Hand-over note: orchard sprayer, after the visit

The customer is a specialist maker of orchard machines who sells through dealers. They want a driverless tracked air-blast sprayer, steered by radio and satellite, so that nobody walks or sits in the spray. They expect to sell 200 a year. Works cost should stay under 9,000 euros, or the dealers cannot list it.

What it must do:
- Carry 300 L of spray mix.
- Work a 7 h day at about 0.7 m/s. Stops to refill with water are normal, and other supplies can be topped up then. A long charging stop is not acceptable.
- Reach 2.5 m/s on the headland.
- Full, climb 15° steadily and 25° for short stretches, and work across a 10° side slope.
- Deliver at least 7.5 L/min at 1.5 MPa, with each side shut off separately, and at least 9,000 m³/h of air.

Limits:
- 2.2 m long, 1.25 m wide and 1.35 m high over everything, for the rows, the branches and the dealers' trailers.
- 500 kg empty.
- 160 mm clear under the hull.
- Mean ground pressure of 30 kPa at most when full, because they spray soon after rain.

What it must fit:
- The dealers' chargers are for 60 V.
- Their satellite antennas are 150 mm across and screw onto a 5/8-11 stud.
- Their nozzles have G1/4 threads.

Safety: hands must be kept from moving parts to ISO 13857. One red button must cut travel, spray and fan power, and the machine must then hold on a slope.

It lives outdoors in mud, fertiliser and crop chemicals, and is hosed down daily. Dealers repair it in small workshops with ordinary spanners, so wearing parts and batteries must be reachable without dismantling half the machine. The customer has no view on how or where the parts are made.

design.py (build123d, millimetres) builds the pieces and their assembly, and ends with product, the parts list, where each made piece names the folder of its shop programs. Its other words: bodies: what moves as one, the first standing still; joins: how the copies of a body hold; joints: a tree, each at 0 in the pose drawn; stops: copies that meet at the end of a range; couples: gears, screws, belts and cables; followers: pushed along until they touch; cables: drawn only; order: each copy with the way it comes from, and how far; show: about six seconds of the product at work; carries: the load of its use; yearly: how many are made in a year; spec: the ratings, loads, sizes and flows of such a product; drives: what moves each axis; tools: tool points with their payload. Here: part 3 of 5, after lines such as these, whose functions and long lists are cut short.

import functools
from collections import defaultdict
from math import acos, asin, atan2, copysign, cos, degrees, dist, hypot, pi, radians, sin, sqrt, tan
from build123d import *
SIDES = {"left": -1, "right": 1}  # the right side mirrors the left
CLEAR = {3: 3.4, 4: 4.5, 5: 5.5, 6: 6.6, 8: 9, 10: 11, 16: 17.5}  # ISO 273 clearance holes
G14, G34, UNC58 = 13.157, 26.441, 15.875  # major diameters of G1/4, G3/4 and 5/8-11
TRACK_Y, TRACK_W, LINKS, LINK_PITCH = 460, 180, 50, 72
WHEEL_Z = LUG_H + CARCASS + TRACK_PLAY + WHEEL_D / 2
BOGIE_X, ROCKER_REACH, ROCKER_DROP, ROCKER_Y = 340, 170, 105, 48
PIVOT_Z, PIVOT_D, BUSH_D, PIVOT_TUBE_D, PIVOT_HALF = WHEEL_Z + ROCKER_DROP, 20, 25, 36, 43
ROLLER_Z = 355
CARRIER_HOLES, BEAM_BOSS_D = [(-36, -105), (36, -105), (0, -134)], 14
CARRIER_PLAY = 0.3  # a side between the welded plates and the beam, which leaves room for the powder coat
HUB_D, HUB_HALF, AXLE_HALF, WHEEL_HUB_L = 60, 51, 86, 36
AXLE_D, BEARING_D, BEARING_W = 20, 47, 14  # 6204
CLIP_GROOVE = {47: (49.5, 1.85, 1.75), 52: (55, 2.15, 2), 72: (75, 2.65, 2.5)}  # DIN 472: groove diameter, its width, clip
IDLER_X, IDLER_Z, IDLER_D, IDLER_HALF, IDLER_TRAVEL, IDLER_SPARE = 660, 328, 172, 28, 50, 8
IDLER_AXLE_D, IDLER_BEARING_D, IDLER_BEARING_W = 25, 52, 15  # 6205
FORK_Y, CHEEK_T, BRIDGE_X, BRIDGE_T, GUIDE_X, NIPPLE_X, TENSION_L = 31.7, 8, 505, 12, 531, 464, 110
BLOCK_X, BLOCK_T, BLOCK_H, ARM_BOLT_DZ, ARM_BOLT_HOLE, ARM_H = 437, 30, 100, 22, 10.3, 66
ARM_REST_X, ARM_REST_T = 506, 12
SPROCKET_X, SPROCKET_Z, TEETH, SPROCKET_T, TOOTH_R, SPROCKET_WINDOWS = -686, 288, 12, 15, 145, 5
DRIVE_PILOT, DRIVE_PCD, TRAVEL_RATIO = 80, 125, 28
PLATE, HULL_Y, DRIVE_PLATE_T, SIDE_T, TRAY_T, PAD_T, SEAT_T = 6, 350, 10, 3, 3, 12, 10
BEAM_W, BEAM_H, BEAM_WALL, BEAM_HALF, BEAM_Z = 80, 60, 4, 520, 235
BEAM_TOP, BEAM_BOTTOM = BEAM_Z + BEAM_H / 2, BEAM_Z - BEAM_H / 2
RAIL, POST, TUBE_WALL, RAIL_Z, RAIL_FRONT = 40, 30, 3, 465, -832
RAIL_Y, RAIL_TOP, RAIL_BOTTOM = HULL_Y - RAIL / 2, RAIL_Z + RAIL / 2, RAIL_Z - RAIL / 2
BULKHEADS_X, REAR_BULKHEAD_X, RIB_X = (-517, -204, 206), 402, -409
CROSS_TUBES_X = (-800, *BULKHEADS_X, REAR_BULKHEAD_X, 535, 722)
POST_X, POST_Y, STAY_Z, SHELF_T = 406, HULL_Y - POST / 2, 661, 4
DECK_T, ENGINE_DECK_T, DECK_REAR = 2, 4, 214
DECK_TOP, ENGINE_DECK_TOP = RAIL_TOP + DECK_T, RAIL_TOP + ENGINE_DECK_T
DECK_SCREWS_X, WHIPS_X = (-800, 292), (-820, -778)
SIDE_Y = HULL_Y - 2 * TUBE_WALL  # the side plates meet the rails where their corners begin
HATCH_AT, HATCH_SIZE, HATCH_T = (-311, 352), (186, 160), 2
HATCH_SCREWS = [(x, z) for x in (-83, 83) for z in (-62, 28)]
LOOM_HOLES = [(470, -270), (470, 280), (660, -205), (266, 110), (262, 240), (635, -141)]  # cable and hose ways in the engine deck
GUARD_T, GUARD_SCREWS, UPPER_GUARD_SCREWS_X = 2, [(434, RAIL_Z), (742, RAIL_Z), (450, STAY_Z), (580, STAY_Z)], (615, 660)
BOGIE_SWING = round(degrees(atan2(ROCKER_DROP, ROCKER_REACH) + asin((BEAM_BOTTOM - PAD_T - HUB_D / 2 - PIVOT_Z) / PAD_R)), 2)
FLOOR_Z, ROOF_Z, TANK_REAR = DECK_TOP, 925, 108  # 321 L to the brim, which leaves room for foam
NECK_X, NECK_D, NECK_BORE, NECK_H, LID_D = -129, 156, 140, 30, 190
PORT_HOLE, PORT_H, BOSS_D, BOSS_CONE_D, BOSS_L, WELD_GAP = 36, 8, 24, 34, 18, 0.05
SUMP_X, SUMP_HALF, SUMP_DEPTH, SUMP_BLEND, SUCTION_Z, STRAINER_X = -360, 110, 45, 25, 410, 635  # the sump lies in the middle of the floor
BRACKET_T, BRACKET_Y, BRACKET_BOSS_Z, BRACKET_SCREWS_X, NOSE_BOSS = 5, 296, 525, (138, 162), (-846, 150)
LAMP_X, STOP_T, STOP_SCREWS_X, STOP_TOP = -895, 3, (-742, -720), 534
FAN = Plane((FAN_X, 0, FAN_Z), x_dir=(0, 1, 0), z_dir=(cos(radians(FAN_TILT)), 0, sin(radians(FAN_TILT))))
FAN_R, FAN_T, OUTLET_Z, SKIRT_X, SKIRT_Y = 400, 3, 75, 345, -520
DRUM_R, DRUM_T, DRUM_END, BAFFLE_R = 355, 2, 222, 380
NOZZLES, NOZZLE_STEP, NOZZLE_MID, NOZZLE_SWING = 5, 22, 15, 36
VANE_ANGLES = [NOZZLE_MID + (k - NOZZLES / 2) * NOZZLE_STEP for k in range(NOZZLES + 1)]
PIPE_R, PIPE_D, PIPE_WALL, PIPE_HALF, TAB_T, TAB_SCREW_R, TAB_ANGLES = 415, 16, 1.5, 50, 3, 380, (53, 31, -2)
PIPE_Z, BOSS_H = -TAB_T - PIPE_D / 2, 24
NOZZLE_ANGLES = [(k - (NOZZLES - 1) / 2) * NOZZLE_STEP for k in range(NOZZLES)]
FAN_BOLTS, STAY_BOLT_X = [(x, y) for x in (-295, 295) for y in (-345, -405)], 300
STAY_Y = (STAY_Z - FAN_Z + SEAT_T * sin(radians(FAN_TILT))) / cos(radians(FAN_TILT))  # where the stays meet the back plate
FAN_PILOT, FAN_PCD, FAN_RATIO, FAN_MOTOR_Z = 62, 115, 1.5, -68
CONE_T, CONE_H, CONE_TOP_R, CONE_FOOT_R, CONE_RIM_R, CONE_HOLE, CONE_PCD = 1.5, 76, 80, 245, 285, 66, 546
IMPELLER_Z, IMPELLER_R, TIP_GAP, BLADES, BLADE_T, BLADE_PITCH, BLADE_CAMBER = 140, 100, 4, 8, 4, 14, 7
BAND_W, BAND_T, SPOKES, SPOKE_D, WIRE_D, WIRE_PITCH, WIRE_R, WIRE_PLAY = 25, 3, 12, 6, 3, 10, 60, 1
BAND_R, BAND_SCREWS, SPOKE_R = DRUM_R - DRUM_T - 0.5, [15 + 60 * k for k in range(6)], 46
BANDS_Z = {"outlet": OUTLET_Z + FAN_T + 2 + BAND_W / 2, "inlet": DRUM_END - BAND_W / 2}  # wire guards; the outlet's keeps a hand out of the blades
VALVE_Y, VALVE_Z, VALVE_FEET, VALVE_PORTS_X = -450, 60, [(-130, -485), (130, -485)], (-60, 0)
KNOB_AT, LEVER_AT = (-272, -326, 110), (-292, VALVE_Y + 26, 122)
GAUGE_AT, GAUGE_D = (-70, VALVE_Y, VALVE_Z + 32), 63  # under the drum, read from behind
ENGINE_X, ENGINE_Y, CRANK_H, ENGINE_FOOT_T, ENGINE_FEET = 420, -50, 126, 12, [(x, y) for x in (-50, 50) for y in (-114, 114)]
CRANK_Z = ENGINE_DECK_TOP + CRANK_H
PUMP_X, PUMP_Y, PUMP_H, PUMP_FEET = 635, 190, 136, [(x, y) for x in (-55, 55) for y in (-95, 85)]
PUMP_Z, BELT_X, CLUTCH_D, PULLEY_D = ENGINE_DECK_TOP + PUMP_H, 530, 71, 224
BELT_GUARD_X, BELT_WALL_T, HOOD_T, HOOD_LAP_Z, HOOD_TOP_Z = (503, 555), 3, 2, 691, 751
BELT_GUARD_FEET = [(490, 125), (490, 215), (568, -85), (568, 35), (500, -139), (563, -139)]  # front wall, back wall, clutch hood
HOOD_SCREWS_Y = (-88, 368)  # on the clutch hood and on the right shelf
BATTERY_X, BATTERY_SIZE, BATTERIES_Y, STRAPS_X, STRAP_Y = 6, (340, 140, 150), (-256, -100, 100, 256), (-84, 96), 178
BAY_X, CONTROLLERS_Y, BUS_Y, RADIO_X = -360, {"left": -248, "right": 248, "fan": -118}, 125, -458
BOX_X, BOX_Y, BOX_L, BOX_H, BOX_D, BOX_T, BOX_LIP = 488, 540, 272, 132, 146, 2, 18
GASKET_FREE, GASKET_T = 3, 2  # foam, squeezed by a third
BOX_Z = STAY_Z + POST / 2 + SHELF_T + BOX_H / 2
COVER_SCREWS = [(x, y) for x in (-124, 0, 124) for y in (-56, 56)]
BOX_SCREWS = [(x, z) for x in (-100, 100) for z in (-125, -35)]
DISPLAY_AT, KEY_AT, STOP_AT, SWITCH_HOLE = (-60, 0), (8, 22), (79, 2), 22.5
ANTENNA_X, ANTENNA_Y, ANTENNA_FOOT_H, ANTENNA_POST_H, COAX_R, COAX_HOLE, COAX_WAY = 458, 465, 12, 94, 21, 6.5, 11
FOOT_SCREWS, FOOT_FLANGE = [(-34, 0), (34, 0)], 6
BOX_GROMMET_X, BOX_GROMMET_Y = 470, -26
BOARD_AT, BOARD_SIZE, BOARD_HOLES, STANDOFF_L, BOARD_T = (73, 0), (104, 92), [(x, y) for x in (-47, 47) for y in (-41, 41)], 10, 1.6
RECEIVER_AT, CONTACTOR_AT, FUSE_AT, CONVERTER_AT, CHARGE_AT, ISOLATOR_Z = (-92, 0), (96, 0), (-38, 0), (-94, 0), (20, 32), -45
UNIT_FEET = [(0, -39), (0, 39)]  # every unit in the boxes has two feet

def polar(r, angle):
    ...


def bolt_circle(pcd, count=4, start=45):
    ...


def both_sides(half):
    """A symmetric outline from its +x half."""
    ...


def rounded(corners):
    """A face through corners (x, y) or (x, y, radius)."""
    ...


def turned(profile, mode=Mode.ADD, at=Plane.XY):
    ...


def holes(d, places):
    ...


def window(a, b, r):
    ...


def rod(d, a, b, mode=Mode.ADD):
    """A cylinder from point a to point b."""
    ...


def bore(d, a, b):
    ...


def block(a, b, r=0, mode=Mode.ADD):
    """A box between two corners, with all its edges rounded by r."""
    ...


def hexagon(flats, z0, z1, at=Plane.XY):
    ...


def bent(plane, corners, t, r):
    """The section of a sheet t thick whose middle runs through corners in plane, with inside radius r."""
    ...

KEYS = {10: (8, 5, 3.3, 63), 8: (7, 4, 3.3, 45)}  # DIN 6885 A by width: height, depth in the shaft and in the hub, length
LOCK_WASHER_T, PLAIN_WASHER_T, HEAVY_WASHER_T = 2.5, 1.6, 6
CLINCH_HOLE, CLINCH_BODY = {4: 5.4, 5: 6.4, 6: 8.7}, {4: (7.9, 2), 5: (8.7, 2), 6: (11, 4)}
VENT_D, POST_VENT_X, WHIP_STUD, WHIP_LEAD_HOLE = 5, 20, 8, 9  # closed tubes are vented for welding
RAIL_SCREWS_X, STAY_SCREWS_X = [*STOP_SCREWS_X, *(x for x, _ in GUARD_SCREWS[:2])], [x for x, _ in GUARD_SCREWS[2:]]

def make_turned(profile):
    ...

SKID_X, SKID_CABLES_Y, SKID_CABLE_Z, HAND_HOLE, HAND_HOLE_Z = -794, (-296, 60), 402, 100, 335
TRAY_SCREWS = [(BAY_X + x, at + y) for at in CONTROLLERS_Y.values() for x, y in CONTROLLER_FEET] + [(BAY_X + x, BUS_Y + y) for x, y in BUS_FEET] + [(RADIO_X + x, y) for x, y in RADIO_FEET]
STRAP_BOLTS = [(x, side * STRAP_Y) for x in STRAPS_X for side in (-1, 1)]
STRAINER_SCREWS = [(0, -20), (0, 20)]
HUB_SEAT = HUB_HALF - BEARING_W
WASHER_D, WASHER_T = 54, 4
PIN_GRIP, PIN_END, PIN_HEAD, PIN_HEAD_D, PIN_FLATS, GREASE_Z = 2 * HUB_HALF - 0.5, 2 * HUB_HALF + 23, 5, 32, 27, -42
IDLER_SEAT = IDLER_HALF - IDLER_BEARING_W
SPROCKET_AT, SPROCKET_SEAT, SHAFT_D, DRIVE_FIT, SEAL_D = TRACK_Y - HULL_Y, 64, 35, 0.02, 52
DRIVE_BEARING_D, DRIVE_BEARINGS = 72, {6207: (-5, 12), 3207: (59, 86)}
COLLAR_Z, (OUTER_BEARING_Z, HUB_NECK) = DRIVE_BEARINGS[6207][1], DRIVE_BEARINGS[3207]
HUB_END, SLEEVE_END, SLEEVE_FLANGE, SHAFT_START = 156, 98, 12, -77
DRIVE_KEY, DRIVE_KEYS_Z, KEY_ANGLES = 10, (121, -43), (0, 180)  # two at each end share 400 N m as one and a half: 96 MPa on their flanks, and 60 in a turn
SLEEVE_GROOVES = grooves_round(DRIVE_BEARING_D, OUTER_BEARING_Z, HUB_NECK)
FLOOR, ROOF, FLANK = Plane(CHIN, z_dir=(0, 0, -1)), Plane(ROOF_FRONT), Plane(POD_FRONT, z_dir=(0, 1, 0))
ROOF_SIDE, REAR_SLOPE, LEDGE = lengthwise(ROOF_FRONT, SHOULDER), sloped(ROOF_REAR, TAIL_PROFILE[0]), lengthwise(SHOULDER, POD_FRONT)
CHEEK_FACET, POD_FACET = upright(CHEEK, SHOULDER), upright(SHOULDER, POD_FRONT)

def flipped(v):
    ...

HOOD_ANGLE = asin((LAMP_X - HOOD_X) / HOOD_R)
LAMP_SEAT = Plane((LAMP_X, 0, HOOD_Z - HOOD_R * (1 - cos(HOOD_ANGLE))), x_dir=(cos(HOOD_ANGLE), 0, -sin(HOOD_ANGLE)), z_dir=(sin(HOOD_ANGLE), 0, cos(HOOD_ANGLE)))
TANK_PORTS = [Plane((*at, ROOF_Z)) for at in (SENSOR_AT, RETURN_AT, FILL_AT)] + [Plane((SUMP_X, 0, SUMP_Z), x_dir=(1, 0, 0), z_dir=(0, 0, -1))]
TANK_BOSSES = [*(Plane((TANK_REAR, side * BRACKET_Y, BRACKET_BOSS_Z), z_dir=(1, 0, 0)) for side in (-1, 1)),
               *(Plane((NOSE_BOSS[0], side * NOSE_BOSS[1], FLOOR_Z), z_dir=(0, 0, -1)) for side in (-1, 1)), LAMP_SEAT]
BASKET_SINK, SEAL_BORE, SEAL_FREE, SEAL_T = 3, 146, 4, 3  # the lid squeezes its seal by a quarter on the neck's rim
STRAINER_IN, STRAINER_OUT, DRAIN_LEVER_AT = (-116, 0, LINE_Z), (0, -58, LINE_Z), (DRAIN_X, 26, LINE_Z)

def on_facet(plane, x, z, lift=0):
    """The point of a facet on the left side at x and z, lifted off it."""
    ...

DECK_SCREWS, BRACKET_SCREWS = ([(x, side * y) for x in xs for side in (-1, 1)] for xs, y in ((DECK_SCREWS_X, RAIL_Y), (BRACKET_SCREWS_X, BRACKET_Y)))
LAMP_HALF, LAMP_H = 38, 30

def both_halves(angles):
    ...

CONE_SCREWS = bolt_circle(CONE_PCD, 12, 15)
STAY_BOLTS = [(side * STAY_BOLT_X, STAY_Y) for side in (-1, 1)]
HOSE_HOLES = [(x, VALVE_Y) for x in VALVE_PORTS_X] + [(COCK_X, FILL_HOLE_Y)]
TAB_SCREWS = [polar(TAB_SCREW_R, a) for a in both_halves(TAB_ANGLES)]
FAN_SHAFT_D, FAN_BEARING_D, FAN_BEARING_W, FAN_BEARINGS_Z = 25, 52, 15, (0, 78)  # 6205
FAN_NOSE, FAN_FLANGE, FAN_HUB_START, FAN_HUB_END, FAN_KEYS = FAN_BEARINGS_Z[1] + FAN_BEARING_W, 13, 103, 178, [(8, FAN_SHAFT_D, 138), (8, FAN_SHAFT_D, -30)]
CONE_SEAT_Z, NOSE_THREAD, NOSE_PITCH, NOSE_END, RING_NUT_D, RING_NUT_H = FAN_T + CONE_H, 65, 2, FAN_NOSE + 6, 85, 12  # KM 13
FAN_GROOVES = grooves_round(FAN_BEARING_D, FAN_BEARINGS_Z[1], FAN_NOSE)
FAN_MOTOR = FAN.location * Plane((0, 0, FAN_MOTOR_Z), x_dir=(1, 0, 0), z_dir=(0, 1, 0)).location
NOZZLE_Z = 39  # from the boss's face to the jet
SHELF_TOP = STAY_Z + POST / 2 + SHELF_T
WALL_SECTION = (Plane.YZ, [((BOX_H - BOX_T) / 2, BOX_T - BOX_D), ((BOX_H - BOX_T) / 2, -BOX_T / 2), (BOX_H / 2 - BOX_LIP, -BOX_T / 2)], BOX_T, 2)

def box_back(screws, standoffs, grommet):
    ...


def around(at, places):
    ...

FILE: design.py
def make_control_box():
    return box_back(around(RECEIVER_AT, UNIT_FEET), around(BOARD_AT, BOARD_HOLES), BOX_GROMMET_X - BOX_X)


ISOLATOR_SEAT, ISOLATOR_FEET = Plane((-BOX_L / 2, 0, ISOLATOR_Z), x_dir=(0, 1, 0), z_dir=(-1, 0, 0)), [(-36, 0), (36, 0)]


def make_power_box():  # the isolator sits in its rear wall, so that no heavy lead hangs on the cover
    with BuildPart() as part:
        add(box_back([p for at in (CONTACTOR_AT, FUSE_AT, CONVERTER_AT) for p in around(at, UNIT_FEET)], [], BOX_X - BOX_GROMMET_X))
        with BuildSketch(ISOLATOR_SEAT):
            Circle(25.5)
            with Locations(*ISOLATOR_FEET):
                Circle(CLINCH_HOLE[5] / 2)
        extrude(amount=-BOX_T, mode=Mode.SUBTRACT)
    return part.part


def box_wall(openings):
    """Top or floor of a box, with the lip that takes the cover's screws."""
    y, t, x = BOX_H / 2 - BOX_T / 2, BOX_T, BOX_L / 2 - BOX_T - 0.2
    with BuildPart() as part:
        extrude(bent(*WALL_SECTION), x, both=True)
        chamfer(part.edges().filter_by(Axis.Y).group_by(Axis.Z)[0], 2)
        for at in COVER_SCREWS[1::2]:
            bore(CLINCH_HOLE[4], (*at, -t), (*at, 0))
        for d, px, pz in openings:
            bore(d, (px, y - t, pz), (px, y + t, pz))
    return part.part


def make_box_top(side):
    return box_wall([(d, side * (BOX_X - ANTENNA_X - x), ANTENNA_Y - BOX_Y) for d, x in ((CLEAR[16], 0), (COAX_WAY, -COAX_R), *((CLINCH_HOLE[4], x) for x, _ in FOOT_SCREWS))])


def make_box_floor():
    return box_wall([(CLINCH_HOLE[5], *at) for at in BOX_SCREWS])


def make_box_gasket():
    with BuildPart() as part:
        with BuildSketch():
            RectangleRounded(BOX_L, BOX_H, 4)
            window((8 - BOX_L / 2, BOX_LIP - BOX_H / 2), (BOX_L / 2 - 8, BOX_H / 2 - BOX_LIP), 4)
            holes(CLEAR[4], COVER_SCREWS)
        extrude(amount=GASKET_FREE)
    return part.part


DISPLAY_CUT = (50, 30)


def make_control_cover():
    with BuildPart() as part:
        with BuildSketch():
            RectangleRounded(BOX_L, BOX_H, 4)
            holes(CLEAR[4], COVER_SCREWS)
            holes(SWITCH_HOLE, [KEY_AT, STOP_AT])
            with Locations(DISPLAY_AT):
                Rectangle(*DISPLAY_CUT, mode=Mode.SUBTRACT)
        extrude(amount=BOX_T)
    return part.part


def make_power_cover():
    with BuildPart() as part:
        with BuildSketch():
            RectangleRounded(BOX_L, BOX_H, 4)
            holes(CLEAR[4], COVER_SCREWS)
            holes(SWITCH_HOLE, [CHARGE_AT])
        extrude(amount=BOX_T)
    return part.part


def make_display():
    x, y = DISPLAY_CUT[0] / 2 - 0.3, DISPLAY_CUT[1] / 2 - 0.3
    with BuildPart() as part:
        block((-27, -17, 0), (27, 17, 2.5), 0.8)
        extrude(Plane.XZ * rounded(both_sides([(x, 0), (x, -BOX_T), (x + 1, -BOX_T), (x, -9), (x, -22)])), y, both=True)
        for side in (-1, 1):  # the catches spring on thin arms
            block((side * (x - 1.2), -y, -18), (side * (x - 2.6), y, 0), mode=Mode.SUBTRACT)
    return part.part


def make_key_switch():
    with BuildPart() as part:
        turned([(0, -38), (9, -38), (9, -16), (11, -16), (11, 0), (13.5, 0), (13.5, 4, 1.5), (8, 4), (8, 7), (0, 7)])
        block((-1, -5, 4), (1, 5, 7), mode=Mode.SUBTRACT)
    return part.part


def make_stop_button():
    return make_turned([(0, -44), (9.5, -44), (9.5, -16), (11, -16), (11, 0), (14.5, 0), (14.5, 6), (9, 6), (9, 10), (20, 10), (20, 17), (14, 21), (0, 22)])


def make_charge_socket():  # under its cap
    return make_turned([(0, -34), (9, -34), (9, -16), (11, -16), (11, 0), (15, 0), (15, 12, 1.5), (0, 12)])


def make_switch_nut():
    with BuildPart() as part:
        hexagon(27, 0, 4)
        bore(22, 0, 4)
    return part.part


def make_isolator():
    with BuildPart() as part:
        with BuildSketch():
            SlotOverall(88, 58)
            holes(CLEAR[5], ISOLATOR_FEET)
        extrude(amount=3)
        rod(50, -36, 8)
        block((-6, -22, 6), (6, 22, 18), 2)
        for x in (-13, 13):
            rod(10, (x, 0, -36), (x, 0, -46))
    return part.part


def make_control_board():
    with BuildPart() as part:
        with BuildSketch():
            Rectangle(*BOARD_SIZE)
            holes(3.2, BOARD_HOLES)
        extrude(amount=BOARD_T)
    return part.part


ANTENNA_FOOT = [(CLEAR[16] / 2, 0), (42, 0), (42, FOOT_FLANGE, 1), (29, FOOT_FLANGE), (26, ANTENNA_FOOT_H), (CLEAR[16] / 2, ANTENNA_FOOT_H, 0.5)]
STUD_END, POST_TOP = -ANTENNA_FOOT_H - BOX_T - 17, ANTENNA_POST_H + 14
ANTENNA_POST = [(0, STUD_END), (8, STUD_END, 1.3), (8, 0), (16, 0, 1), (16, ANTENNA_POST_H, 1), (UNC58 / 2, ANTENNA_POST_H), (UNC58 / 2, POST_TOP, 1.5), (0, POST_TOP)]  # 5/8-11 survey stud on top
POST_RELIEF = (12.8, ANTENNA_POST_H, ANTENNA_POST_H + 4)


GROMMET_ROOM = (17.5, 2.2)  # under the foot


def make_antenna_foot():
    with BuildPart() as part:
        turned(ANTENNA_FOOT)
        bore(COAX_HOLE, (-COAX_R, 0, 0), (-COAX_R, 0, ANTENNA_FOOT_H))
        r, deep = GROMMET_ROOM[0] / 2, GROMMET_ROOM[1]
        turned([(0, 0), (r, 0), (r, deep), (0, deep + r * tan(radians(31)))], Mode.SUBTRACT, Plane((-COAX_R, 0, 0)))
        for x, y in FOOT_SCREWS:
            bore(CLEAR[4], (x, y, 0), (x, y, FOOT_FLANGE))
    return part.part


def make_antenna_post():
    d, z0, z1 = POST_RELIEF
    with BuildPart() as part:
        turned(ANTENNA_POST)
        turned([(d / 2, z0), (UNC58 / 2, z0), (UNC58 / 2, z1), (d / 2, z1)], Mode.SUBTRACT)
    return part.part


COAX_SOCKET = 44


def make_antenna():
    with BuildPart() as part:
        with BuildSketch(Plane.XZ):
            with BuildLine():
                Polyline((0, 44), (0, 18), (UNC58 / 2, 18), (UNC58 / 2, 0), (22, 0), (30, 10), (70, 15))
                ThreePointArc((70, 15), (75, 20), (71, 26))
                ThreePointArc((71, 26), (37, 39.5), (0, 44))
            make_face()
        revolve(axis=Axis.Z)
        rod(12, (-COAX_SOCKET, 0, 16), (-COAX_SOCKET, 0, 0))
    return part.part


# ======================================================================== where each copy sits, what joins it, and the order of assembly
HEX_BOLTS = {"Carrier screw": (8, 20), "Arm screw": (10, 25), "Guide screw": (8, 16), "Axle screw": (10, 30), "Tension screw": (16, TENSION_L),
             "Sleeve screw": (10, 40), "Strap bolt": (8, 170), "Engine screw": (8, 30), "Pump screw": (8, 20), "Housing screw": (8, 30),
             "Fan bolt": (10, 16), "Stay bolt": (8, 16), "Tank bolt": (8, 16), "Lamp bolt": (8, 16), "Lamp screw": (6, 90)}
BUTTON_SCREWS = {"Hub screw": (8, 20), "Sprocket screw": (10, 30), "Tray screw": (6, 10), "Tab screw": (6, 10), "Cone screw": (6, 10),
                 "Drum screw": (6, 10), "Valve screw": (6, 12), "Deck screw": (6, 16), "Guard screw": (6, 16), "Stop screw": (6, 16),
                 "Hood screw": (6, 12), "Unit screw": (5, 8), "Box screw": (5, 10), "Cover screw": (4, 8), "Foot screw": (4, 10),
                 "Hatch screw": (6, 10), "Strainer screw": (6, 16)}
PLACES, BODIES, JOINS, JOINTS, COUPLES, STOPS, DRIVES, FOLLOWERS = defaultdict(list), defaultdict(list), [], [], [], [], [], []
UP, DOWN, REAR, FRONT, SHAFTWARD = (0, 0, 1), (0, 0, -1), (1, 0, 0), (-1, 0, 0), tuple(FAN.z_dir)
FORWARD_AXIS, TURN_OVER = (0, -1, 0), Rot(180, 0, 0)


def put(piece, place, body="frame"):
    PLACES[piece].append(place.location if isinstance(place, Plane) else place)
    BODIES[body].append(f"{piece}-{len(PLACES[piece])}")
    return BODIES[body][-1]


def put_all(piece, base, spots, z=0, body="frame"):
    return [put(piece, place, body) for place in spotted(base, spots, z)]


def copies(piece, shape):
    return [place * shape for place in PLACES[piece]]


def facing(side, x, y, z):
    """A frame at that distance y from the middle plane, with z outward and y up."""
    return Plane((x, side * y, z), x_dir=(-side, 0, 0), z_dir=(0, side, 0)).location


def along(y, x=0, z=0):
    """A plate that stands along the machine."""
    return Plane((x, y, z), x_dir=(1, 0, 0), z_dir=(0, -1, 0)).location


def across(x, y=0, z=0, side=1):
    return Plane((x, y, z), x_dir=(0, side, 0), z_dir=(side, 0, 0)).location


def listed(names):
    return [names] if isinstance(names, str) else list(names)


def join(how, these, those):
    JOINS.extend([a, b, how] for a in listed(these) for b in listed(those))


def step(names, way=None, travel=60, **more):
    return [{"put": listed(names), **({"from": list(way), "travel": travel} if way else {}), **more}]


def axial(names, travel=60, way=1):
    """Steps that bring copies in along their own z axes."""
    ways = defaultdict(list)
    for name in listed(names):
        piece, _, number = name.rpartition("-")
        ways[tuple(round(way * v, 6) + 0.0 for v in Plane(PLACES[piece][int(number) - 1]).z_dir)].append(name)
    return [s for direction, same in ways.items() for s in step(same, direction, travel)]


def group(name, steps, way=None, travel=60, **more):
    return [{"group": name, "steps": steps}] + step("@" + name, way, travel, **more)


def hinge(name, on, at, axis, **more):
    JOINTS.append({"name": name, "type": "hinge", "on": on, "moves": name, "at": list(at), "axis": list(axis), **more})


def bearing(size, place, outer_body, inner_body, seat, shaft):
    rings = [put(f"Bearing {size} outer", place, outer_body), put(f"Bearing {size} inner", place, inner_body)]
    join("press", rings[0], seat)
    join("press", rings[1], shaft)
    return rings


def circlip(seat_d, place, body, housing):
    clip = put(f"Circlip {seat_d}", place, body)
    join("snap", clip, housing)
    return clip


def clinched(d, sheet, places):
    nuts = [put(f"M{d} clinch nut", place) for place in places]
    join("press", nuts, sheet)
    return axial(nuts, 10)


def riveted(d, tube, places):
    nuts = [put(f"M{d} rivet nut", place) for place in places]
    join("crimp", nuts, tube)
    return axial(nuts, 18)


def grommeted(piece, sheet, places):
    grommets = [put(piece, place) for place in places]
    join("snap", grommets, sheet)
    return axial(grommets, 15)


def locked(piece, places, travel, washer_travel=10, body="frame"):
    """Hexagon bolts on wedge lock washers."""
    washers = [put(f"M{HEX_BOLTS[piece][0]} lock washer", place, body) for place in places]
    return axial(washers, washer_travel) + axial([put(piece, place * Pos(0, 0, LOCK_WASHER_T), body) for place in places], travel)


def spotted(base, spots, z=0):
    return [base * Pos(*spot, z) for spot in spots]


def under(base, spots, z=0):
    return [place * TURN_OVER for place in spotted(base, spots, z)]

def frame_steps():
    tray = put("Tray", Pos(0, 0, BEAM_TOP - TRAY_T))
    bulkheads = [put("Bulkhead", across(x)) for x in BULKHEADS_X]
    beams = [put("Track beam", Pos(0, s * TRACK_Y, BEAM_Z)) for s in (-1, 1)]
    rear = put("Rear bulkhead", across(REAR_BULKHEAD_X))
    nests = [put("Battery frame", Pos(BATTERY_X, s * STRAP_Y, BEAM_TOP)) for s in (-1, 1)]
    join("weld", nests, tray)
    join("weld", bulkheads, [tray] + beams)
    join("weld", rear, beams)
    steps = step(tray) + clinched(6, tray, under(Pos(), TRAY_SCREWS, BEAM_TOP - TRAY_T)) + step(nests, UP) + step(bulkheads, UP) + step(beams, DOWN) + step(rear, UP)
    rails, plates = [], []
    for (name, s), beam in zip(SIDES.items(), beams):
        tubes = [put("Pivot tube", facing(s, x, TRACK_Y, PIVOT_Z)) for x in (-BOGIE_X, BOGIE_X)]
        tubes += put_all("Beam boss", facing(s, 0, TRACK_Y, ROLLER_Z), CARRIER_HOLES)
        pads = [put("Stop pad", Pos(x + dx, s * TRACK_Y, BEAM_BOTTOM - PAD_T)) for x in (-BOGIE_X, BOGIE_X) for dx in (-175, 175)]
        rib = put("Rib", across(RIB_X, side=s))
        web = put("Rib web", Pos((BULKHEADS_X[0] + RIB_X) / 2, 0) * Rot(0, 0, 90 - 90 * s))
        tension_block = put("Tension block", Pos(BLOCK_X, s * TRACK_Y, BEAM_TOP))
        rest = put("Arm rest", across(ARM_REST_X, s * TRACK_Y, BEAM_TOP))
        side_plate = put("Side plate", along(s * (SIDE_Y - SIDE_T / 2)))
        plates.append(put("Drive plate", along(s * (HULL_Y - DRIVE_PLATE_T / 2))))
        rails.append(put(f"{name.title()} rail", Pos(0, s * RAIL_Y, RAIL_Z)))
        join("weld", beam, tubes + pads + [rib, web, tension_block, rest])
        join("weld", web, [rib, bulkheads[0]])
        join("weld", side_plate, bulkheads + [rear, rib, web])
        join("weld", plates[-1], bulkheads[0])
        join("weld", rails[-1], bulkheads + [rear, side_plate, plates[-1]])
        steps += axial(tubes, 100) + step(pads, DOWN) + step([rib, tension_block, rest], UP) + step(web, UP, 140)
        nuts = clinched(6, side_plate, under(facing(s, HATCH_AT[0], SIDE_Y, HATCH_AT[1]), HATCH_SCREWS, -SIDE_T))
        steps += group(side_plate, step(side_plate) + nuts, UP, 240) + step(plates[-1], FRONT) + step(rails[-1], UP)
    skid, seat = put("Skid plate", Pos()), put("Fan seat", FAN)
    cross_tubes = [put("Cross tube", Pos(x, 0, RAIL_Z) * Rot(0, 0, 90)) for x in CROSS_TUBES_X]
    deck, eye = put("Engine deck", Pos(0, 0, RAIL_TOP)), put("Tow eye", along(0))
    join("weld", eye, [skid, cross_tubes[0]])
    join("weld", skid, plates)
    join("weld", cross_tubes + [seat, deck], rails)
    join("weld", deck, cross_tubes[-3:])
    steps += step(skid, DOWN, 280) + step(cross_tubes, UP) + step(eye, FRONT) + step(seat, SHAFTWARD) + step(deck, UP) + clinched(6, deck, under(Pos(), BELT_GUARD_FEET, RAIL_TOP))
    for (name, s), rail in zip(SIDES.items(), rails):
        post = put("Post", Pos(POST_X, s * POST_Y, RAIL_TOP) * Rot(0, -90, 0))
        stay = put(f"{name.title()} stay", Pos(0, s * POST_Y, STAY_Z))
        foot = put("Stay foot", FAN.location * Pos(s * POST_Y, STAY_Y) * Rot(0, 0, 90 - 90 * s))
        shelf = put("Shelf", facing(s, BOX_X, BOX_Y, STAY_Z + (POST + SHELF_T) / 2) * Rot(90, 0, 0))
        join("weld", post, [rail, stay])
        join("weld", stay, [foot, shelf])
        steps += step(post, UP) + step(stay, UP) + step(foot, SHAFTWARD) + step(shelf, UP)
        if s > 0:
            end_wall = put("Belt end wall", along(HULL_Y - POST - GUARD_T / 2))
            join("weld", end_wall, [rail, stay])
            steps += step(end_wall, UP, 220)
        steps += riveted(6, rail, [Pos(x, s * RAIL_Y, RAIL_TOP) for x in DECK_SCREWS_X] + [facing(s, x, HULL_Y, RAIL_Z) for x in RAIL_SCREWS_X])
        steps += riveted(6, stay, [facing(s, x, HULL_Y, STAY_Z) for x in STAY_SCREWS_X] + [facing(-s, x, POST - HULL_Y, STAY_Z) for x in UPPER_GUARD_SCREWS_X])
    whips = [(x, -RAIL_Y) for x in WHIPS_X]
    steps += riveted(WHIP_STUD, rails[0], spotted(Pos(), whips, RAIL_TOP)) + grommeted("Lead grommet", rails[0], under(Pos(), whips, RAIL_BOTTOM))
    return steps + clinched(6, shelf, under(Pos(), [(BELT_X, HOOD_SCREWS_Y[1])], SHELF_TOP - SHELF_T))


def twin_wheel_steps(kind, name, on, tube, centre):
    """Two wheels clamped on a live axle, which turns in the hub tube."""
    axle = put("Wheel axle", centre, name)
    hinge(name, on, centre.position, FORWARD_AXIS)
    clips, rings, tyres, wheels = [], [], [], []
    for end in (centre, centre * TURN_OVER):
        clips.append(circlip(BEARING_D, end * Pos(0, 0, HUB_SEAT - CLIP_GROOVE[BEARING_D][2]), on, tube))
        rings.append(bearing(6204, end * Pos(0, 0, HUB_SEAT), on, name, tube, axle))
        core, tyre = (put(f"{kind} {piece}", end * Pos(0, 0, HUB_HALF), name) for piece in ("centre", "tyre"))
        washer = put("Hub washer", end * Pos(0, 0, HUB_HALF + WHEEL_HUB_L), name)
        lock, screw = (put(piece, end * Pos(0, 0, HUB_HALF + WHEEL_HUB_L + WASHER_T + dz), name) for piece, dz in (("M8 lock washer", 0), ("Hub screw", LOCK_WASHER_T)))
        join("overmould", tyre, core)
        tyres.append(tyre)
        wheels += group(tyre, step(core) + axial(tyre, 45), Plane(end).z_dir, 45) + axial(washer, 10) + axial(lock, 10) + axial(screw, 25)
    tyre = tyres[centre.position.X * centre.position.Y > 0]  # both run on the track, whose lugs are staggered
    COUPLES.append({"follows": name, "drive": name.split()[0] + " sprocket", "between": [tyre, f"Sprocket-{SIDE_NO[name.split()[0]]}"], "belt": f"Track-{SIDE_NO[name.split()[0]]}"})
    return axial(clips, 20) + axial(rings[1], 20) + axial(axle, 150) + axial(rings[0], 55) + wheels


SIDE_NO = {name: k + 1 for k, name in enumerate(SIDES)}


def bogie_steps(side, s, which):
    x, name, no = {"front": -BOGIE_X, "rear": BOGIE_X}[which], f"{side} {which} bogie", len(PLACES["Pivot pin"]) + 1
    pivot = facing(s, x, TRACK_Y, PIVOT_Z)
    hinge(name, "frame", pivot.position, (0, 1, 0), range=[-BOGIE_SWING, BOGIE_SWING])
    plates = [put("Rocker plate", along(s * (TRACK_Y + dy), x, PIVOT_Z), name) for dy in (-ROCKER_Y, ROCKER_Y)]
    centres = [facing(s, x + dx, TRACK_Y, WHEEL_Z) for dx in (-ROCKER_REACH, ROCKER_REACH)]
    tubes = [put("Hub tube", centre, name) for centre in centres]
    join("weld", plates, tubes)
    steps = step(plates[0]) + axial(tubes, 20) + step(plates[1], (0, s, 0), 20)
    for k, (tube, centre) in enumerate(zip(tubes, centres)):
        steps += twin_wheel_steps("Wheel", f"{side} wheel {k + 1 + 2 * (x > 0)}", name, tube, centre)
        STOPS.append({"joint": name, "at": BOGIE_SWING * (1 - 2 * k), "between": [tube, f"Stop pad-{2 * no - 1 + k}"]})
    # The bogie rocks on the ground under its two wheels until it meets a pad or draws the track taut, with 4.3 kN at most.
    FOLLOWERS.append({"joint": name, "between": [f"Wheel tyre-{len(PLACES['Wheel tyre'])}", f"Track-{SIDE_NO[side]}"], "pushed": True})
    bushes = [put("Pivot bush", end * Pos(0, 0, PIVOT_HALF)) for end in (pivot, pivot * TURN_OVER)]
    join("press", bushes, f"Pivot tube-{no}")
    pin = put("Pivot pin", pivot * Pos(0, 0, HUB_HALF), name)
    washer, nut = (put(piece, pivot * TURN_OVER * Pos(0, 0, HUB_HALF + dz), name) for piece, dz in (("M12 washer", 0), ("M12 lock nut", HEAVY_WASHER_T)))
    nipple = put("Grease nipple", pivot * Pos(0, 0, HUB_HALF + PIN_HEAD), name)
    return axial(bushes, 35) + group(name, steps, DOWN, 120) + axial(pin, 135) + axial(washer, 30) + axial(nut, 26) + axial(nipple, 12)


def carrier_steps(side, s):
    centre = facing(s, 0, TRACK_Y, ROLLER_Z)
    faces = [facing(way * s, 0, way * TRACK_Y + BEAM_W / 2 + CARRIER_PLAY, ROLLER_Z) for way in (-1, 1)]
    plates = [put("Carrier plate", face * Pos(0, 0, PLATE / 2)) for face in faces]
    tube = put("Hub tube", centre)
    join("weld", plates, tube)
    steps = step(plates[0]) + axial(tube, 20) + axial(plates[1], 20) + twin_wheel_steps("Roller", f"{side} roller", "frame", tube, centre)
    return group(f"{side} carrier", steps, UP, 100) + locked("Carrier screw", [place for face in faces for place in spotted(face, CARRIER_HOLES, PLATE)], 22)


def idler_steps(side, s):
    fork, idler, tensioner, y = f"{side} idler slide", f"{side} idler", f"{side} tension screw", s * TRACK_Y
    centre = facing(s, IDLER_X, TRACK_Y, IDLER_Z)
    cheeks = [put("Fork cheek", along(y + way * (FORK_Y + CHEEK_T / 2), 0, IDLER_Z), fork) for way in (-1, 1)]
    bridge = put("Fork bridge", across(BRIDGE_X, y, IDLER_Z), fork)
    join("weld", cheeks, bridge)
    wheel, axle = put("Idler", centre, idler), put("Idler axle", centre, fork)
    ends = (centre, centre * TURN_OVER)
    clips = [circlip(IDLER_BEARING_D, end * Pos(0, 0, IDLER_SEAT - CLIP_GROOVE[IDLER_BEARING_D][2]), idler, wheel) for end in ends]
    rings = [bearing(6205, end * Pos(0, 0, IDLER_SEAT), idler, fork, wheel, axle) for end in ends]
    spacers = [put("Idler spacer", end * Pos(0, 0, IDLER_HALF), fork) for end in ends]
    arms = [put("Idler arm", along(y + way * (BEAM_W + PLATE) / 2, 0, IDLER_Z)) for way in (-1, 1)]
    faces = lambda x: [facing(way, x, way * y + BEAM_W / 2 + PLATE, IDLER_Z) for way in (-1, 1)]
    washers = [put("M8 washer", face, fork) for face in faces(GUIDE_X)]
    guides = [put("Guide screw", face * Pos(0, 0, PLAIN_WASHER_T), fork) for face in faces(GUIDE_X)]
    clamp, clamping = f"M10 lock washer-{len(PLACES['M10 lock washer']) + 1}", locked("Axle screw", faces(IDLER_X), 32, body=fork)
    nipple = put("Grease nipple", faces(NIPPLE_X)[s > 0])
    screw = put("Tension screw", across(BRIDGE_X - TENSION_L, y, IDLER_Z, -1), tensioner)
    nut = put("M16 nut", across(BLOCK_X - BLOCK_T / 2, y, IDLER_Z, -1), tensioner)
    slack = -IDLER_TRAVEL / 2 * 360
    JOINTS.append({"name": tensioner, "type": "screw", "on": "frame", "moves": tensioner, "at": [BLOCK_X, y, IDLER_Z], "axis": REAR, "pitch": 2, "range": [slack, 0], "holds_by": [nut, f"Tension block-{SIDE_NO[side]}"]})
    JOINTS.append({"name": fork, "type": "slide", "on": "frame", "moves": fork, "at": [IDLER_X, y, IDLER_Z], "axis": REAR, "range": [-IDLER_TRAVEL, 0], "after": {tensioner: slack}, "holds_by": [clamp, arms[0]]})
    hinge(idler, fork, centre.position, FORWARD_AXIS)
    STOPS.append({"joint": fork, "at": -IDLER_TRAVEL, "between": [guides[0], arms[0]]})
    STOPS.append({"joint": fork, "at": 0, "between": [wheel, f"Track-{SIDE_NO[side]}"]})
    COUPLES.append({"follows": idler, "drive": f"{side} sprocket", "between": [wheel, f"Sprocket-{SIDE_NO[side]}"], "belt": f"Track-{SIDE_NO[side]}"})
    steps = group(f"{side} tensioner", step(screw) + axial(nut, 110, -1), FRONT, 100)
    for arm, face in zip(arms, faces(BLOCK_X)):
        steps += step(arm, UP, 80) + locked("Arm screw", spotted(face, [(0, -ARM_BOLT_DZ), (0, ARM_BOLT_DZ)]), 27)
    steps += group(f"{side} fork", step(bridge) + step(cheeks, UP), REAR, 230) + axial(washers, 10) + axial(guides, 18)
    steps += group(idler, step(wheel) + axial(clips, 20) + axial(rings[1], 20) + axial(axle, 70) + axial(rings[0], 25) + axial(spacers, 10), REAR, 150)
    return steps + clamping + axial(nipple, 10)


def drive_steps(side, s):
    name, rotor, base = f"{side} sprocket", f"{side} rotor", facing(s, SPROCKET_X, HULL_Y, SPROCKET_Z)
    hinge(name, "frame", (SPROCKET_X, s * TRACK_Y, SPROCKET_Z), FORWARD_AXIS)
    hinge(rotor, "frame", (SPROCKET_X, s * 145, SPROCKET_Z), FORWARD_AXIS)
    unit = [put(piece, base, body) for piece, body in (("Reducer case", "frame"), ("Travel motor", "frame"), ("Travel brake", "frame"), ("Reducer output", name), ("Travel rotor", rotor))]
    COUPLES.append({"follows": rotor, "drive": name, "ratio": TRAVEL_RATIO, "between": [unit[4], unit[3]], "unit": True})
    # 9.55 N m x 28 x 0.94 up to 3000 rpm: the full 855 kg climb 20 degrees or turn on turf at this rating, and ask 340 N m on 30 degrees.
    # With its field weakened the motor runs to 5880 rpm, which gives 3 m/s.
    DRIVES.append({"joint": name, "by": [unit[1], unit[4]], "rated": 250, "peak": 400, "speed": 1260, "brake": True})
    sleeve, shaft = put("Sleeve", base), put("Half shaft", base, name)
    rings = [bearing(size, base * Pos(0, 0, z), "frame", name, sleeve, shaft) for size, (z, _) in DRIVE_BEARINGS.items()]
    clips = [circlip(DRIVE_BEARING_D, base * Pos(0, 0, z), "frame", sleeve) for z in (SLEEVE_GROOVES[1], HUB_NECK)]
    seal = put("Shaft seal", base * Pos(0, 0, SLEEVE_END - 8))
    keys = [[put("Key 10", base * Rot(0, 0, angle) * Pos(SHAFT_D / 2 - KEYS[DRIVE_KEY][1], 0, z), name) for z in DRIVE_KEYS_Z] for angle in KEY_ANGLES]
    hub, sprocket = put("Sprocket hub", base, name), put("Sprocket", along(s * TRACK_Y, SPROCKET_X, SPROCKET_Z), name)
    washer, lock, screw = (put(piece, base * Pos(0, 0, HUB_END + dz), name) for piece, dz in (("Sprocket washer", 0), ("M10 lock washer", PLATE), ("Sprocket screw", PLATE + LOCK_WASHER_T)))
    join("press", seal, sleeve)
    join("press", [*keys[0], *keys[1], hub], shaft)
    join("weld", sprocket, hub)
    axle = step(sleeve) + axial(clips[0], 50) + axial(rings[0], 25, -1) + axial(shaft, 185) + axial(rings[1], 105) + axial(clips[1], 75) + axial(seal, 70)
    for pair, way in zip(keys, (-s, s)):
        axle += step(pair[0], path=[[8 * way, 0, 0], [0, 90 * s, 0]]) + step(pair[1], (way, 0, 0), 80)
    return (step(unit, path=[[0, -s * 37, 0], [0, 0, 300]]) + group(f"{side} axle", axle, (0, s, 0), 95) + locked("Sleeve screw", spotted(base, bolt_circle(DRIVE_PCD), SLEEVE_FLANGE), 42)
            + group(name, step(hub) + step(sprocket, (0, s, 0), 60), (0, s, 0), 75) + axial(washer, 10) + axial(lock, 10) + axial(screw, 30))


def track_steps(side, s):
    steps = drive_steps(side, s) + bogie_steps(side, s, "front") + bogie_steps(side, s, "rear") + carrier_steps(side, s) + idler_steps(side, s)
    return steps + step(put("Track", Pos(0, s * TRACK_Y, 0)), in_place="wound")


def lower_bay_steps():
    floor = Pos(0, 0, BEAM_TOP)
    units = [put("Motor controller", floor * Pos(BAY_X, y)) for y in CONTROLLERS_Y.values()] + [put("Bus block", floor * Pos(BAY_X, BUS_Y)), put("Radio receiver", floor * Pos(RADIO_X, 0))]
    batteries = put_all("Battery", floor, [(BATTERY_X, y) for y in BATTERIES_Y])
    steps = [s for pack, inward in zip(batteries[::3], (25, -25)) for s in step(pack, path=[[0, 0, 6], [0, inward, 0], [0, 0, 240]])]  # slid under the rails
    steps += grommeted("Small grommet", "Skid plate-1", [across(SKID_X - SIDE_T / 2, y, SKID_CABLE_Z, -1) for y in SKID_CABLES_Y])
    steps += grommeted("Blanking grommet", "Skid plate-1", [across(SKID_X - SIDE_T / 2, 0, HAND_HOLE_Z, -1)])
    steps += step(units + batteries[1:3], UP, 240) + axial(put_all("Tray screw", floor, TRAY_SCREWS, 3), 12)
    steps += step(put_all("Battery strap", floor, STRAP_BOLTS, BATTERY_SIZE[2]), UP, 80) + axial(put_all("Strap bolt", floor, STRAP_BOLTS, BATTERY_SIZE[2] + PLATE), 180)
    steps += axial([put("M8 lock nut", floor * Pos(x, y, -TRAY_T) * TURN_OVER) for x, y in STRAP_BOLTS], 15)
    for s in SIDES.values():
        face = facing(s, HATCH_AT[0], SIDE_Y, HATCH_AT[1])
        steps += step(put("Hatch", face), path=[[0, s * 14, 0], [0, 0, 240]]) + axial(put_all("Hatch screw", face, HATCH_SCREWS, HATCH_T), 12)
    return steps


def power_bay_steps():
    deck = Pos(0, 0, ENGINE_DECK_TOP)
    feet = around((ENGINE_X, ENGINE_Y), ENGINE_FEET)
    at, pump_at = Pos(ENGINE_X, ENGINE_Y, CRANK_Z), Pos(PUMP_X, PUMP_Y, PUMP_Z)
    engine = [put(piece, at) for piece in ("Engine", "Generator", "Fuel tank", "Starter box")] + [put("Fuel cap", at * Pos(-25, -70, 188)), put("Engine crank", across(ENGINE_X, ENGINE_Y, CRANK_Z), "engine")]
    engine += [put(piece, at) for piece in ("Engine shield", "Engine upright")]
    pump_feet = around((PUMP_X, PUMP_Y), PUMP_FEET)
    pump = [put("Pump", pump_at), put("Pump head", pump_at), put("Pump crank", across(PUMP_X, PUMP_Y, PUMP_Z), "pump")]
    belt = put("Belt", across(BELT_X))
    hinge("engine", "frame", at.position, REAR)
    hinge("pump", "frame", pump_at.position, REAR)
    COUPLES.append({"follows": "pump", "drive": "engine", "between": [pump[2], engine[5]], "belt": belt})
    DRIVES.append({"joint": "engine", "by": [engine[0], engine[5]], "rated": 16.7, "peak": 19, "speed": 21600, "brake": False})  # 6.3 kW at 3600 rpm
    steps = grommeted("Deck grommet", "Engine deck-1", spotted(deck, LOOM_HOLES)) + step(put("Belt front wall", Pos()), UP, 280) + axial(put_all("Hood screw", deck, BELT_GUARD_FEET[:2], BELT_WALL_T), 15)
    hanger = Pos(STRAINER_X, 0, RAIL_TOP)
    cock = hanger * Plane(DRAIN_LEVER_AT, x_dir=REAR, z_dir=(0, 1, 0)).location * Rot(0, 0, 180)
    strainer = [put("Strainer", hanger), put("Drain lever", cock, "drain cock")]
    hinge("drain cock", "frame", cock.position, FORWARD_AXIS, range=[0, 90], holds_by=strainer)  # to the pump at 0, shut at 45, to the drain at 90
    steps += step(strainer, DOWN, 220) + axial(put_all("Strainer screw", hanger, STRAINER_SCREWS, ENGINE_DECK_T), 18)
    steps += step(engine, UP, 360) + axial(put_all("Engine screw", deck, feet, ENGINE_FOOT_T), 32)  # bolted down solid like the pump, so that the belt stays in line
    steps += step(pump, path=[[0, 0, 100], [0, -20, 0], [0, 0, 200]]) + axial(put_all("Pump screw", deck, pump_feet, 5), 25) + axial([put("M8 lock nut", place) for place in under(Pos(), feet + pump_feet, RAIL_TOP)], 15)
    steps += step(belt, in_place="wound")  # endless: it is laid over the pulleys with the pump slid in
    steps += step(put("Belt back wall", Pos()), UP, 280) + axial(put_all("Hood screw", deck, BELT_GUARD_FEET[2:4], BELT_WALL_T), 15)
    hood, laps = put("Clutch hood", Pos()), [Pos(BELT_X, y, z + HOOD_T) for y, z in zip(HOOD_SCREWS_Y, (HOOD_LAP_Z, SHELF_TOP))]
    steps += group(hood, step(hood) + clinched(6, hood, under(laps[0], [(0, 0)], -2 * HOOD_T)), path=[[0, 0, 4], [20, 0, 0], [0, -20, 0], [0, 0, 280]])
    steps += step(put_all("Hood screw", deck, BELT_GUARD_FEET[4:], HOOD_T), path=[[0, 0, 40], [20, 0, 0], [0, 0, 300]])
    return steps + step(put("Belt hood", Pos()), UP, 100) + axial([put("Hood screw", place) for place in laps], 15)


def spray_pipe_steps(s):
    mirrored = lambda angle: angle if s > 0 else 180 - angle
    base = FAN.location * Rot(0, 0, mirrored(NOZZLE_MID))
    pipe = put("Spray pipe", base * Pos(0, 0, PIPE_Z))
    seats = [base * Rot(0, 0, a) * Pos(PIPE_R, 0, -TAB_T) for a in NOZZLE_ANGLES]
    bosses = [put("Nozzle boss", seat) for seat in seats]
    top, bottom = (base * Rot(0, 0, way * PIPE_HALF) * Pos(PIPE_R, 0, PIPE_Z) * Rot(-90 * way, 0, 0) for way in (s, -s))
    ends = [put("Pipe plug", top), put("Pipe socket", bottom)]
    tabs = [put("Pipe tab", FAN.location * Rot(0, 0, mirrored(a))) for a in TAB_ANGLES]
    join("weld", pipe, bosses + ends + tabs)
    steps = step(pipe) + axial(bosses + ends + tabs, 15) + axial(put("Hose elbow", bottom * Pos(0, 0, BOSS_H) * Rot(0, 0, -s * ELBOW_TURN)), 15)
    for seat in seats:
        name = f"nozzle {len(PLACES['Nozzle stem']) + 1}"
        nozzle = [put("Nozzle stem", seat * Pos(0, 0, BOSS_H)), put("Nozzle head", seat * Pos(0, 0, BOSS_H), name)]
        hinge(name, "frame", (seat * Pos(0, 0, BOSS_H + NOZZLE_Z)).position, SHAFTWARD, range=[-NOZZLE_SWING, NOZZLE_SWING], holds_by=nozzle)
        steps += axial(nozzle, 15)
    screws = [put("Tab screw", FAN.location * Pos(*polar(TAB_SCREW_R, mirrored(a)), -TAB_T) * TURN_OVER) for a in TAB_ANGLES]
    return group(pipe, steps, path=[list(FAN.z_dir * -5), [0, s * 120, 0]]) + axial(screws, 10)


ELBOW_TURN = 45


def wire_guard_steps(which):
    """A spiral on spokes in a band; the outlet's lies the other way up and leaves its middle to the cone's flat top."""
    middle = FAN.location * Pos(0, 0, BANDS_Z[which])
    at, z = middle if which == "inlet" else middle * TURN_OVER * Rot(0, 0, 2 * BAND_SCREWS[0]), BAND_W / 2 - WIRE_D - SPOKE_D / 2 - 2
    hoop = put("Guard band", at * Pos(0, 0, -BAND_W / 2))
    spokes = [put("Guard spoke", at * Rot(0, 0, k * 360 / SPOKES) * Pos(SPOKE_R, 0, z) * Rot(0, 90, 0)) for k in range(SPOKES)]
    wire = [put("Guard spiral", at * Pos(0, 0, z + (SPOKE_D + WIRE_D) / 2))]
    if which == "inlet":
        wire.append(put("Guard disc", at * Pos(0, 0, z + SPOKE_D / 2)))
    join("weld", spokes, [hoop] + wire)
    nuts = clinched(6, hoop, [at * Rot(0, 0, a) * Pos(BAND_R - BAND_T - 0.04, 0) * Rot(0, -90, 0) for a in BAND_SCREWS])
    screws = [put("Drum screw", middle * Rot(0, 0, a) * Pos(DRUM_R, 0) * Rot(0, 90, 0)) for a in BAND_SCREWS]
    steps = step(hoop) + nuts + step(spokes, Plane(at).z_dir, 30) + axial(wire, 20)
    return group(f"{which} guard", steps, SHAFTWARD, DRUM_END + 30 - BANDS_Z[which]) + axial(screws, 12)


def fan_steps():
    fan = FAN.location
    plate = put("Back plate", fan)
    vanes = [put("Vane", fan * Rot(0, 0, a) * Rot(90, 0, 0)) for a in both_halves(VANE_ANGLES)]
    shut = [put(piece, fan * Rot(0, 0, a) * Pos(0, 0, FAN_T)) for piece, a in (("Shroud", -90), ("Baffle", 90))]
    ring, drum = put("Outlet ring", fan * Pos(0, 0, OUTLET_Z)), put("Drum", fan * Pos(0, 0, OUTLET_Z + FAN_T))
    join("weld", vanes + shut, [plate, ring])
    join("weld", ring, drum)
    nuts = clinched(6, plate, spotted(fan, TAB_SCREWS, FAN_T) + under(fan, CONE_SCREWS + VALVE_FEET))
    steps = group("fan shell", step(plate) + nuts + step(vanes + shut, SHAFTWARD) + axial(ring) + axial(drum))
    steps += grommeted("Hose grommet", plate, spotted(fan, HOSE_HOLES, FAN_T))

    unit = [put("Fan gearbox", fan), put("Fan motor", FAN_MOTOR), put("Fan motor cap", FAN_MOTOR), put("Fan gear output", fan, "fan"), put("Fan rotor", FAN_MOTOR, "fan rotor")]
    hinge("fan", "frame", FAN.origin, SHAFTWARD)
    hinge("fan rotor", "frame", FAN_MOTOR.position, FAN.y_dir)
    COUPLES.append({"follows": "fan rotor", "drive": "fan", "ratio": FAN_RATIO, "between": [unit[4], unit[3]], "unit": True})
    DRIVES.append({"joint": "fan", "by": [unit[1], unit[4]], "rated": 13.8, "peak": 27, "speed": 12000, "brake": False})  # 9.5 N m x 1.5 x 0.97 at 2000 rpm
    housing, shaft, spacer = put("Fan housing", fan), put("Fan shaft", fan, "fan"), put("Fan spacer", fan * Pos(0, 0, FAN_NOSE), "fan")
    rings = [bearing(6205, fan * Pos(0, 0, z), "frame", "fan", housing, shaft) for z in FAN_BEARINGS_Z]
    clips = [circlip(FAN_BEARING_D, fan * Pos(0, 0, z), "frame", housing) for z in (FAN_GROOVES[1], FAN_NOSE)]
    keys = [put("Key 8", fan * Pos(d / 2 - KEYS[w][1], 0, z), "fan") for w, d, z in FAN_KEYS]
    join("press", keys, shaft)
    steps += group("fan spindle", step(housing) + axial(clips[0], 30) + axial(rings[0], 20, -1) + axial(shaft, 165) + axial(rings[1], 120) + axial(clips[1], 105) + axial(spacer, 120) + step(keys, (0, 1, 0), 15), SHAFTWARD, 290)
    steps += step(unit, -FAN.z_dir, 70) + locked("Housing screw", spotted(fan, bolt_circle(FAN_PCD), FAN_FLANGE), 32)
    steps += axial(put("Air cone", fan * Pos(0, 0, CONE_SEAT_Z) * TURN_OVER), 240, -1) + axial(put_all("Cone screw", fan, CONE_SCREWS, FAN_T + CONE_T), 12)
    steps += axial(put("Ring nut", fan * Pos(0, 0, CONE_SEAT_Z + CONE_T)), 135)

    hub = put("Impeller hub", fan, "fan")
    blades = [put("Blade", fan * Rot(0, 0, k * 360 / BLADES) * Pos(0, 0, IMPELLER_Z) * Rot(BLADE_PITCH, 0, 0), "fan") for k in range(BLADES)]
    join("weld", hub, blades)
    late = wire_guard_steps("outlet") + group("impeller", step(hub) + [s for k, b in enumerate(blades) for s in step(b, Plane(PLACES["Blade"][k]).x_dir, 30)], SHAFTWARD, 150)
    late += axial(put("Impeller washer", fan * Pos(0, 0, FAN_HUB_END), "fan"), 35) + axial(put("M16 lock nut", fan * Pos(0, 0, FAN_HUB_END + PLATE), "fan"), 30)
    late += wire_guard_steps("inlet")
    steps += spray_pipe_steps(-1) + spray_pipe_steps(1)

    steps = group("fan unit", steps, SHAFTWARD, 200) + locked("Fan bolt", spotted(fan, FAN_BOLTS, FAN_T), 20)
    steps += locked("Stay bolt", spotted(fan, STAY_BOLTS, FAN_T), 240, 240) + late
    knob, lever = fan * Pos(KNOB_AT), fan * Plane(LEVER_AT, x_dir=(0, 0, 1), z_dir=(-1, 0, 0)).location
    valves = [put("Valve block", fan), put("Regulator knob", knob, "regulator"), put("Valve lever", lever, "filling cock")]
    hinge("regulator", "frame", knob.position, SHAFTWARD, holds_by=valves[:2])
    hinge("filling cock", "frame", lever.position, (0, -1, 0), range=[0, 90], holds_by=valves[::2])
    return steps + step(valves, SHAFTWARD, 220) + axial(put_all("Valve screw", fan, VALVE_FEET, FAN_T + 5), 15) + axial(put("Pressure gauge", fan * Pos(GAUGE_AT)), 15)


CLIPS = [(ROOF_SIDE, -108, 888, DOWN), (ROOF_SIDE, -108, 820, DOWN), (LEDGE, -108, 788, DOWN), (FLANK, -166, 620, FRONT), (FLANK, -350, 620, FRONT), (POD_FACET, -560, 620, FRONT), (CHEEK_FACET, -745, 620, FRONT)]

def tank_steps():
    deck, tank = put("Tank deck", Pos(0, 0, RAIL_TOP)), put("Tank", Pos())
    top = Pos(0, 0, DECK_TOP)
    neck = put("Filler neck", Pos(NECK_X, 0, ROOF_Z))
    ports, bosses = [neck] + [put("Tank port", seat) for seat in TANK_PORTS], [put("Tank boss", seat) for seat in TANK_BOSSES]
    clips = []
    for plane, x, z, way in CLIPS:
        n = flipped(plane.z_dir)
        clips.append(put("Cable clip", Plane(on_facet(plane, x, z), x_dir=Vector(way) - n * n.dot(Vector(way)), z_dir=n)))
    x = 158
    clips += [put("Cable clip", Plane((x, y, REAR_SLOPE.origin.Z - (x - REAR_SLOPE.origin.X) * REAR_SLOPE.z_dir.X / REAR_SLOPE.z_dir.Z), x_dir=(0, 1, 0), z_dir=REAR_SLOPE.z_dir)) for y in (-184, 184)]
    join("weld", tank, ports + bosses + clips)  # HDPE to HDPE: the round fittings by spinning, the clips by hot plate
    fittings = [put(piece, seat.offset(PORT_H)) for piece, seat in zip(("Level sensor", "Agitator", "Ejector", "Pickup"), TANK_PORTS)]
    rim = Pos(NECK_X, 0, ROOF_Z + NECK_H)
    basket, gasket, lid = put("Basket", rim * Pos(0, 0, -BASKET_SINK)), put("Lid seal", rim * Pos(0, 0, SEAL_T - SEAL_FREE), "lid"), put("Lid", rim, "lid")
    JOINTS.append({"name": "lid", "type": "screw", "on": "frame", "moves": "lid", "at": list(rim.position), "axis": UP, "pitch": 6, "range": [0, 1620], "comes_out": True})
    lamp_at = LAMP_SEAT.location * Pos(0, 0, LAMP_H) * Rot(0, -degrees(HOOD_ANGLE) - 8, 0)
    bracket, lamp = put("Lamp bracket", LAMP_SEAT), put("Lamp", lamp_at)
    fitted = step(tank) + axial(ports + bosses + clips, 25) + axial(fittings[3], 20) + axial(fittings[:3], 420)
    pivot = [lamp_at * Rot(90 * s, 0, 0) * Pos(0, 0, LAMP_HALF + 2) for s in (1, -1)]
    fitted += axial(bracket, 10) + axial(put("Lamp bolt", LAMP_SEAT.offset(2)), 18) + step(lamp, LAMP_SEAT.z_dir, 60) + axial(put("Lamp screw", pivot[0]), 95) + axial(put("M6 lock nut", pivot[1]), 15)
    fitted += step([put("Tank bracket", top * Pos(TANK_REAR, s * BRACKET_Y)) for s in (-1, 1)], REAR, 20) + axial([put("Tank bolt", seat.offset(BRACKET_T)) for seat in TANK_BOSSES[:2]], 20)
    fitted += step(deck, DOWN, 110) + axial([put("Tank bolt", seat.offset(DECK_T)) for seat in TANK_BOSSES[2:4]] + [put("Deck screw", place) for place in under(Pos(), BRACKET_SCREWS, RAIL_TOP)], 20)
    fitted += axial(put_all("M6 lock nut", top, BRACKET_SCREWS, BRACKET_T), 15)
    join("rests", basket, neck)
    steps = group("tank", fitted, UP, 500) + axial(put_all("Deck screw", top, DECK_SCREWS), 18)
    for side, s in SIDES.items():
        steps += step(put(f"{side.title()} tank stop", Pos()), (0, s, 0), 10) + axial([put("Stop screw", facing(s, x, HULL_Y + STOP_T, RAIL_Z)) for x in STOP_SCREWS_X], 18)
    return steps + axial(basket, 200) + axial([lid, gasket], 40) + axial([put("Whip", Pos(x, -RAIL_Y, RAIL_TOP)) for x in WHIPS_X], 18)


def guard_steps(s):
    outer, inner = HULL_Y + GUARD_T, HULL_Y - POST - GUARD_T
    return (step(put("Upper guard", along(s * (inner + GUARD_T / 2))), path=[[-40, 0, 0], [0, 0, 200]]) + axial([put("Guard screw", facing(-s, x, -inner, STAY_Z)) for x in UPPER_GUARD_SCREWS_X], 18)
            + step(put("Guard", along(s * (outer - GUARD_T / 2))), (0, s, 0), 240) + axial([put("Guard screw", facing(s, x, outer, z)) for x, z in GUARD_SCREWS], 18))


BOXES = {s: facing(s, BOX_X, BOX_Y, BOX_Z) for s in (-1, 1)}


def box_steps(side, s):
    at = BOXES[s]
    back = at * Pos(0, 0, BOX_T - BOX_D)
    shell = put("Control box" if s < 0 else "Power box", at)
    walls = [put(f"{side.title()} box top", at), put("Box floor", at * Rot(0, 0, 180))]
    join("weld", shell, walls)
    mast = Pos(ANTENNA_X, s * ANTENNA_Y, BOX_Z + BOX_H / 2)
    top = clinched(4, walls[0], under(at, COVER_SCREWS[1::2], -BOX_T) + under(mast, FOOT_SCREWS, -BOX_T))
    floor = clinched(4, walls[1], under(at, COVER_SCREWS[::2], -BOX_T)) + clinched(5, walls[1], [at * Pos(x, BOX_T - BOX_H / 2, z) * Rot(-90, 0, 0) for x, z in BOX_SCREWS])
    steps = group(f"{side} box shell", step(shell) + [part for wall, nuts in zip(walls, (top, floor)) for part in group(wall, step(wall) + nuts, (0, s, 0), 150)])
    steps += grommeted("Box grommet", shell, [facing(-s, BOX_GROMMET_X, BOX_D - BOX_Y, BOX_Z + BOX_GROMMET_Y)]) + grommeted("Coax grommet", walls[0], [mast * Pos(-COAX_R, 0)])
    units = [("Satellite receiver", RECEIVER_AT)] if s < 0 else [("Contactor", CONTACTOR_AT), ("Fuse", FUSE_AT), ("Converter", CONVERTER_AT)]
    if s < 0:
        standoffs = put_all("Standoff", back, around(BOARD_AT, BOARD_HOLES), -BOX_T)
        join("press", standoffs, shell)
        steps += axial(standoffs, 15, -1) + axial(put("Control board", back * Pos(*BOARD_AT, STANDOFF_L - BOX_T)), 150) + axial(put_all("Board screw", back, around(BOARD_AT, BOARD_HOLES), STANDOFF_L - BOX_T + BOARD_T), 10)
    for piece, spot in units:
        steps += clinched(5, shell, under(back, around(spot, UNIT_FEET), -BOX_T))
        steps += axial(put(piece, back * Pos(spot)), 150) + axial(put_all("Unit screw", back, around(spot, UNIT_FEET), 3), 10)
    if s > 0:
        seat = at * ISOLATOR_SEAT.location
        steps += clinched(5, shell, under(seat, ISOLATOR_FEET, -BOX_T)) + axial(put("Isolator", seat), 55) + axial(put_all("Unit screw", seat, ISOLATOR_FEET, 3), 10)
    steps += axial(put("Antenna foot", mast), 10) + axial(put_all("Foot screw", mast, FOOT_SCREWS, FOOT_FLANGE), 12)
    steps += axial(put("Antenna post", mast * Pos(0, 0, ANTENNA_FOOT_H)), 40) + axial(put("M16 nut", mast * Pos(0, 0, -BOX_T) * TURN_OVER), 20)
    steps += axial(put("Antenna", mast * Pos(0, 0, ANTENNA_FOOT_H + ANTENNA_POST_H)), 20)
    face = at * Pos(0, 0, GASKET_T + BOX_T)
    cover = put("Control cover" if s < 0 else "Power cover", at * Pos(0, 0, GASKET_T))
    if s < 0:
        display, switches = put("Display", face * Pos(DISPLAY_AT)), [put("Key switch", face * Pos(KEY_AT)), put("Stop button", face * Pos(STOP_AT))]
        join("snap", display, cover)
        front = axial([display] + switches, 50) + axial([put("Switch nut", face * Pos(*spot, -BOX_T) * TURN_OVER) for spot in (KEY_AT, STOP_AT)], 50)
    else:
        front = axial(put("Charge socket", face * Pos(CHARGE_AT)), 40) + axial(put("Switch nut", face * Pos(*CHARGE_AT, -BOX_T) * TURN_OVER), 40)
    steps += axial(put("Box gasket", at), 10) + group(cover, step(cover) + front, (0, s, 0), 60) + axial(put_all("Cover screw", face, COVER_SCREWS), 12)
    screws = [put("Box screw", at * Pos(x, -BOX_H / 2 - SHELF_T, z) * Rot(90, 0, 0)) for x, z in BOX_SCREWS]
    return group(f"{side} box", steps, UP, 60) + axial(screws, 14)


# Screws that have neither lock washer nor lock nut go in with thread-locking compound, and pipe threads with sealant.
ORDER = frame_steps() + guard_steps(-1) + guard_steps(1)
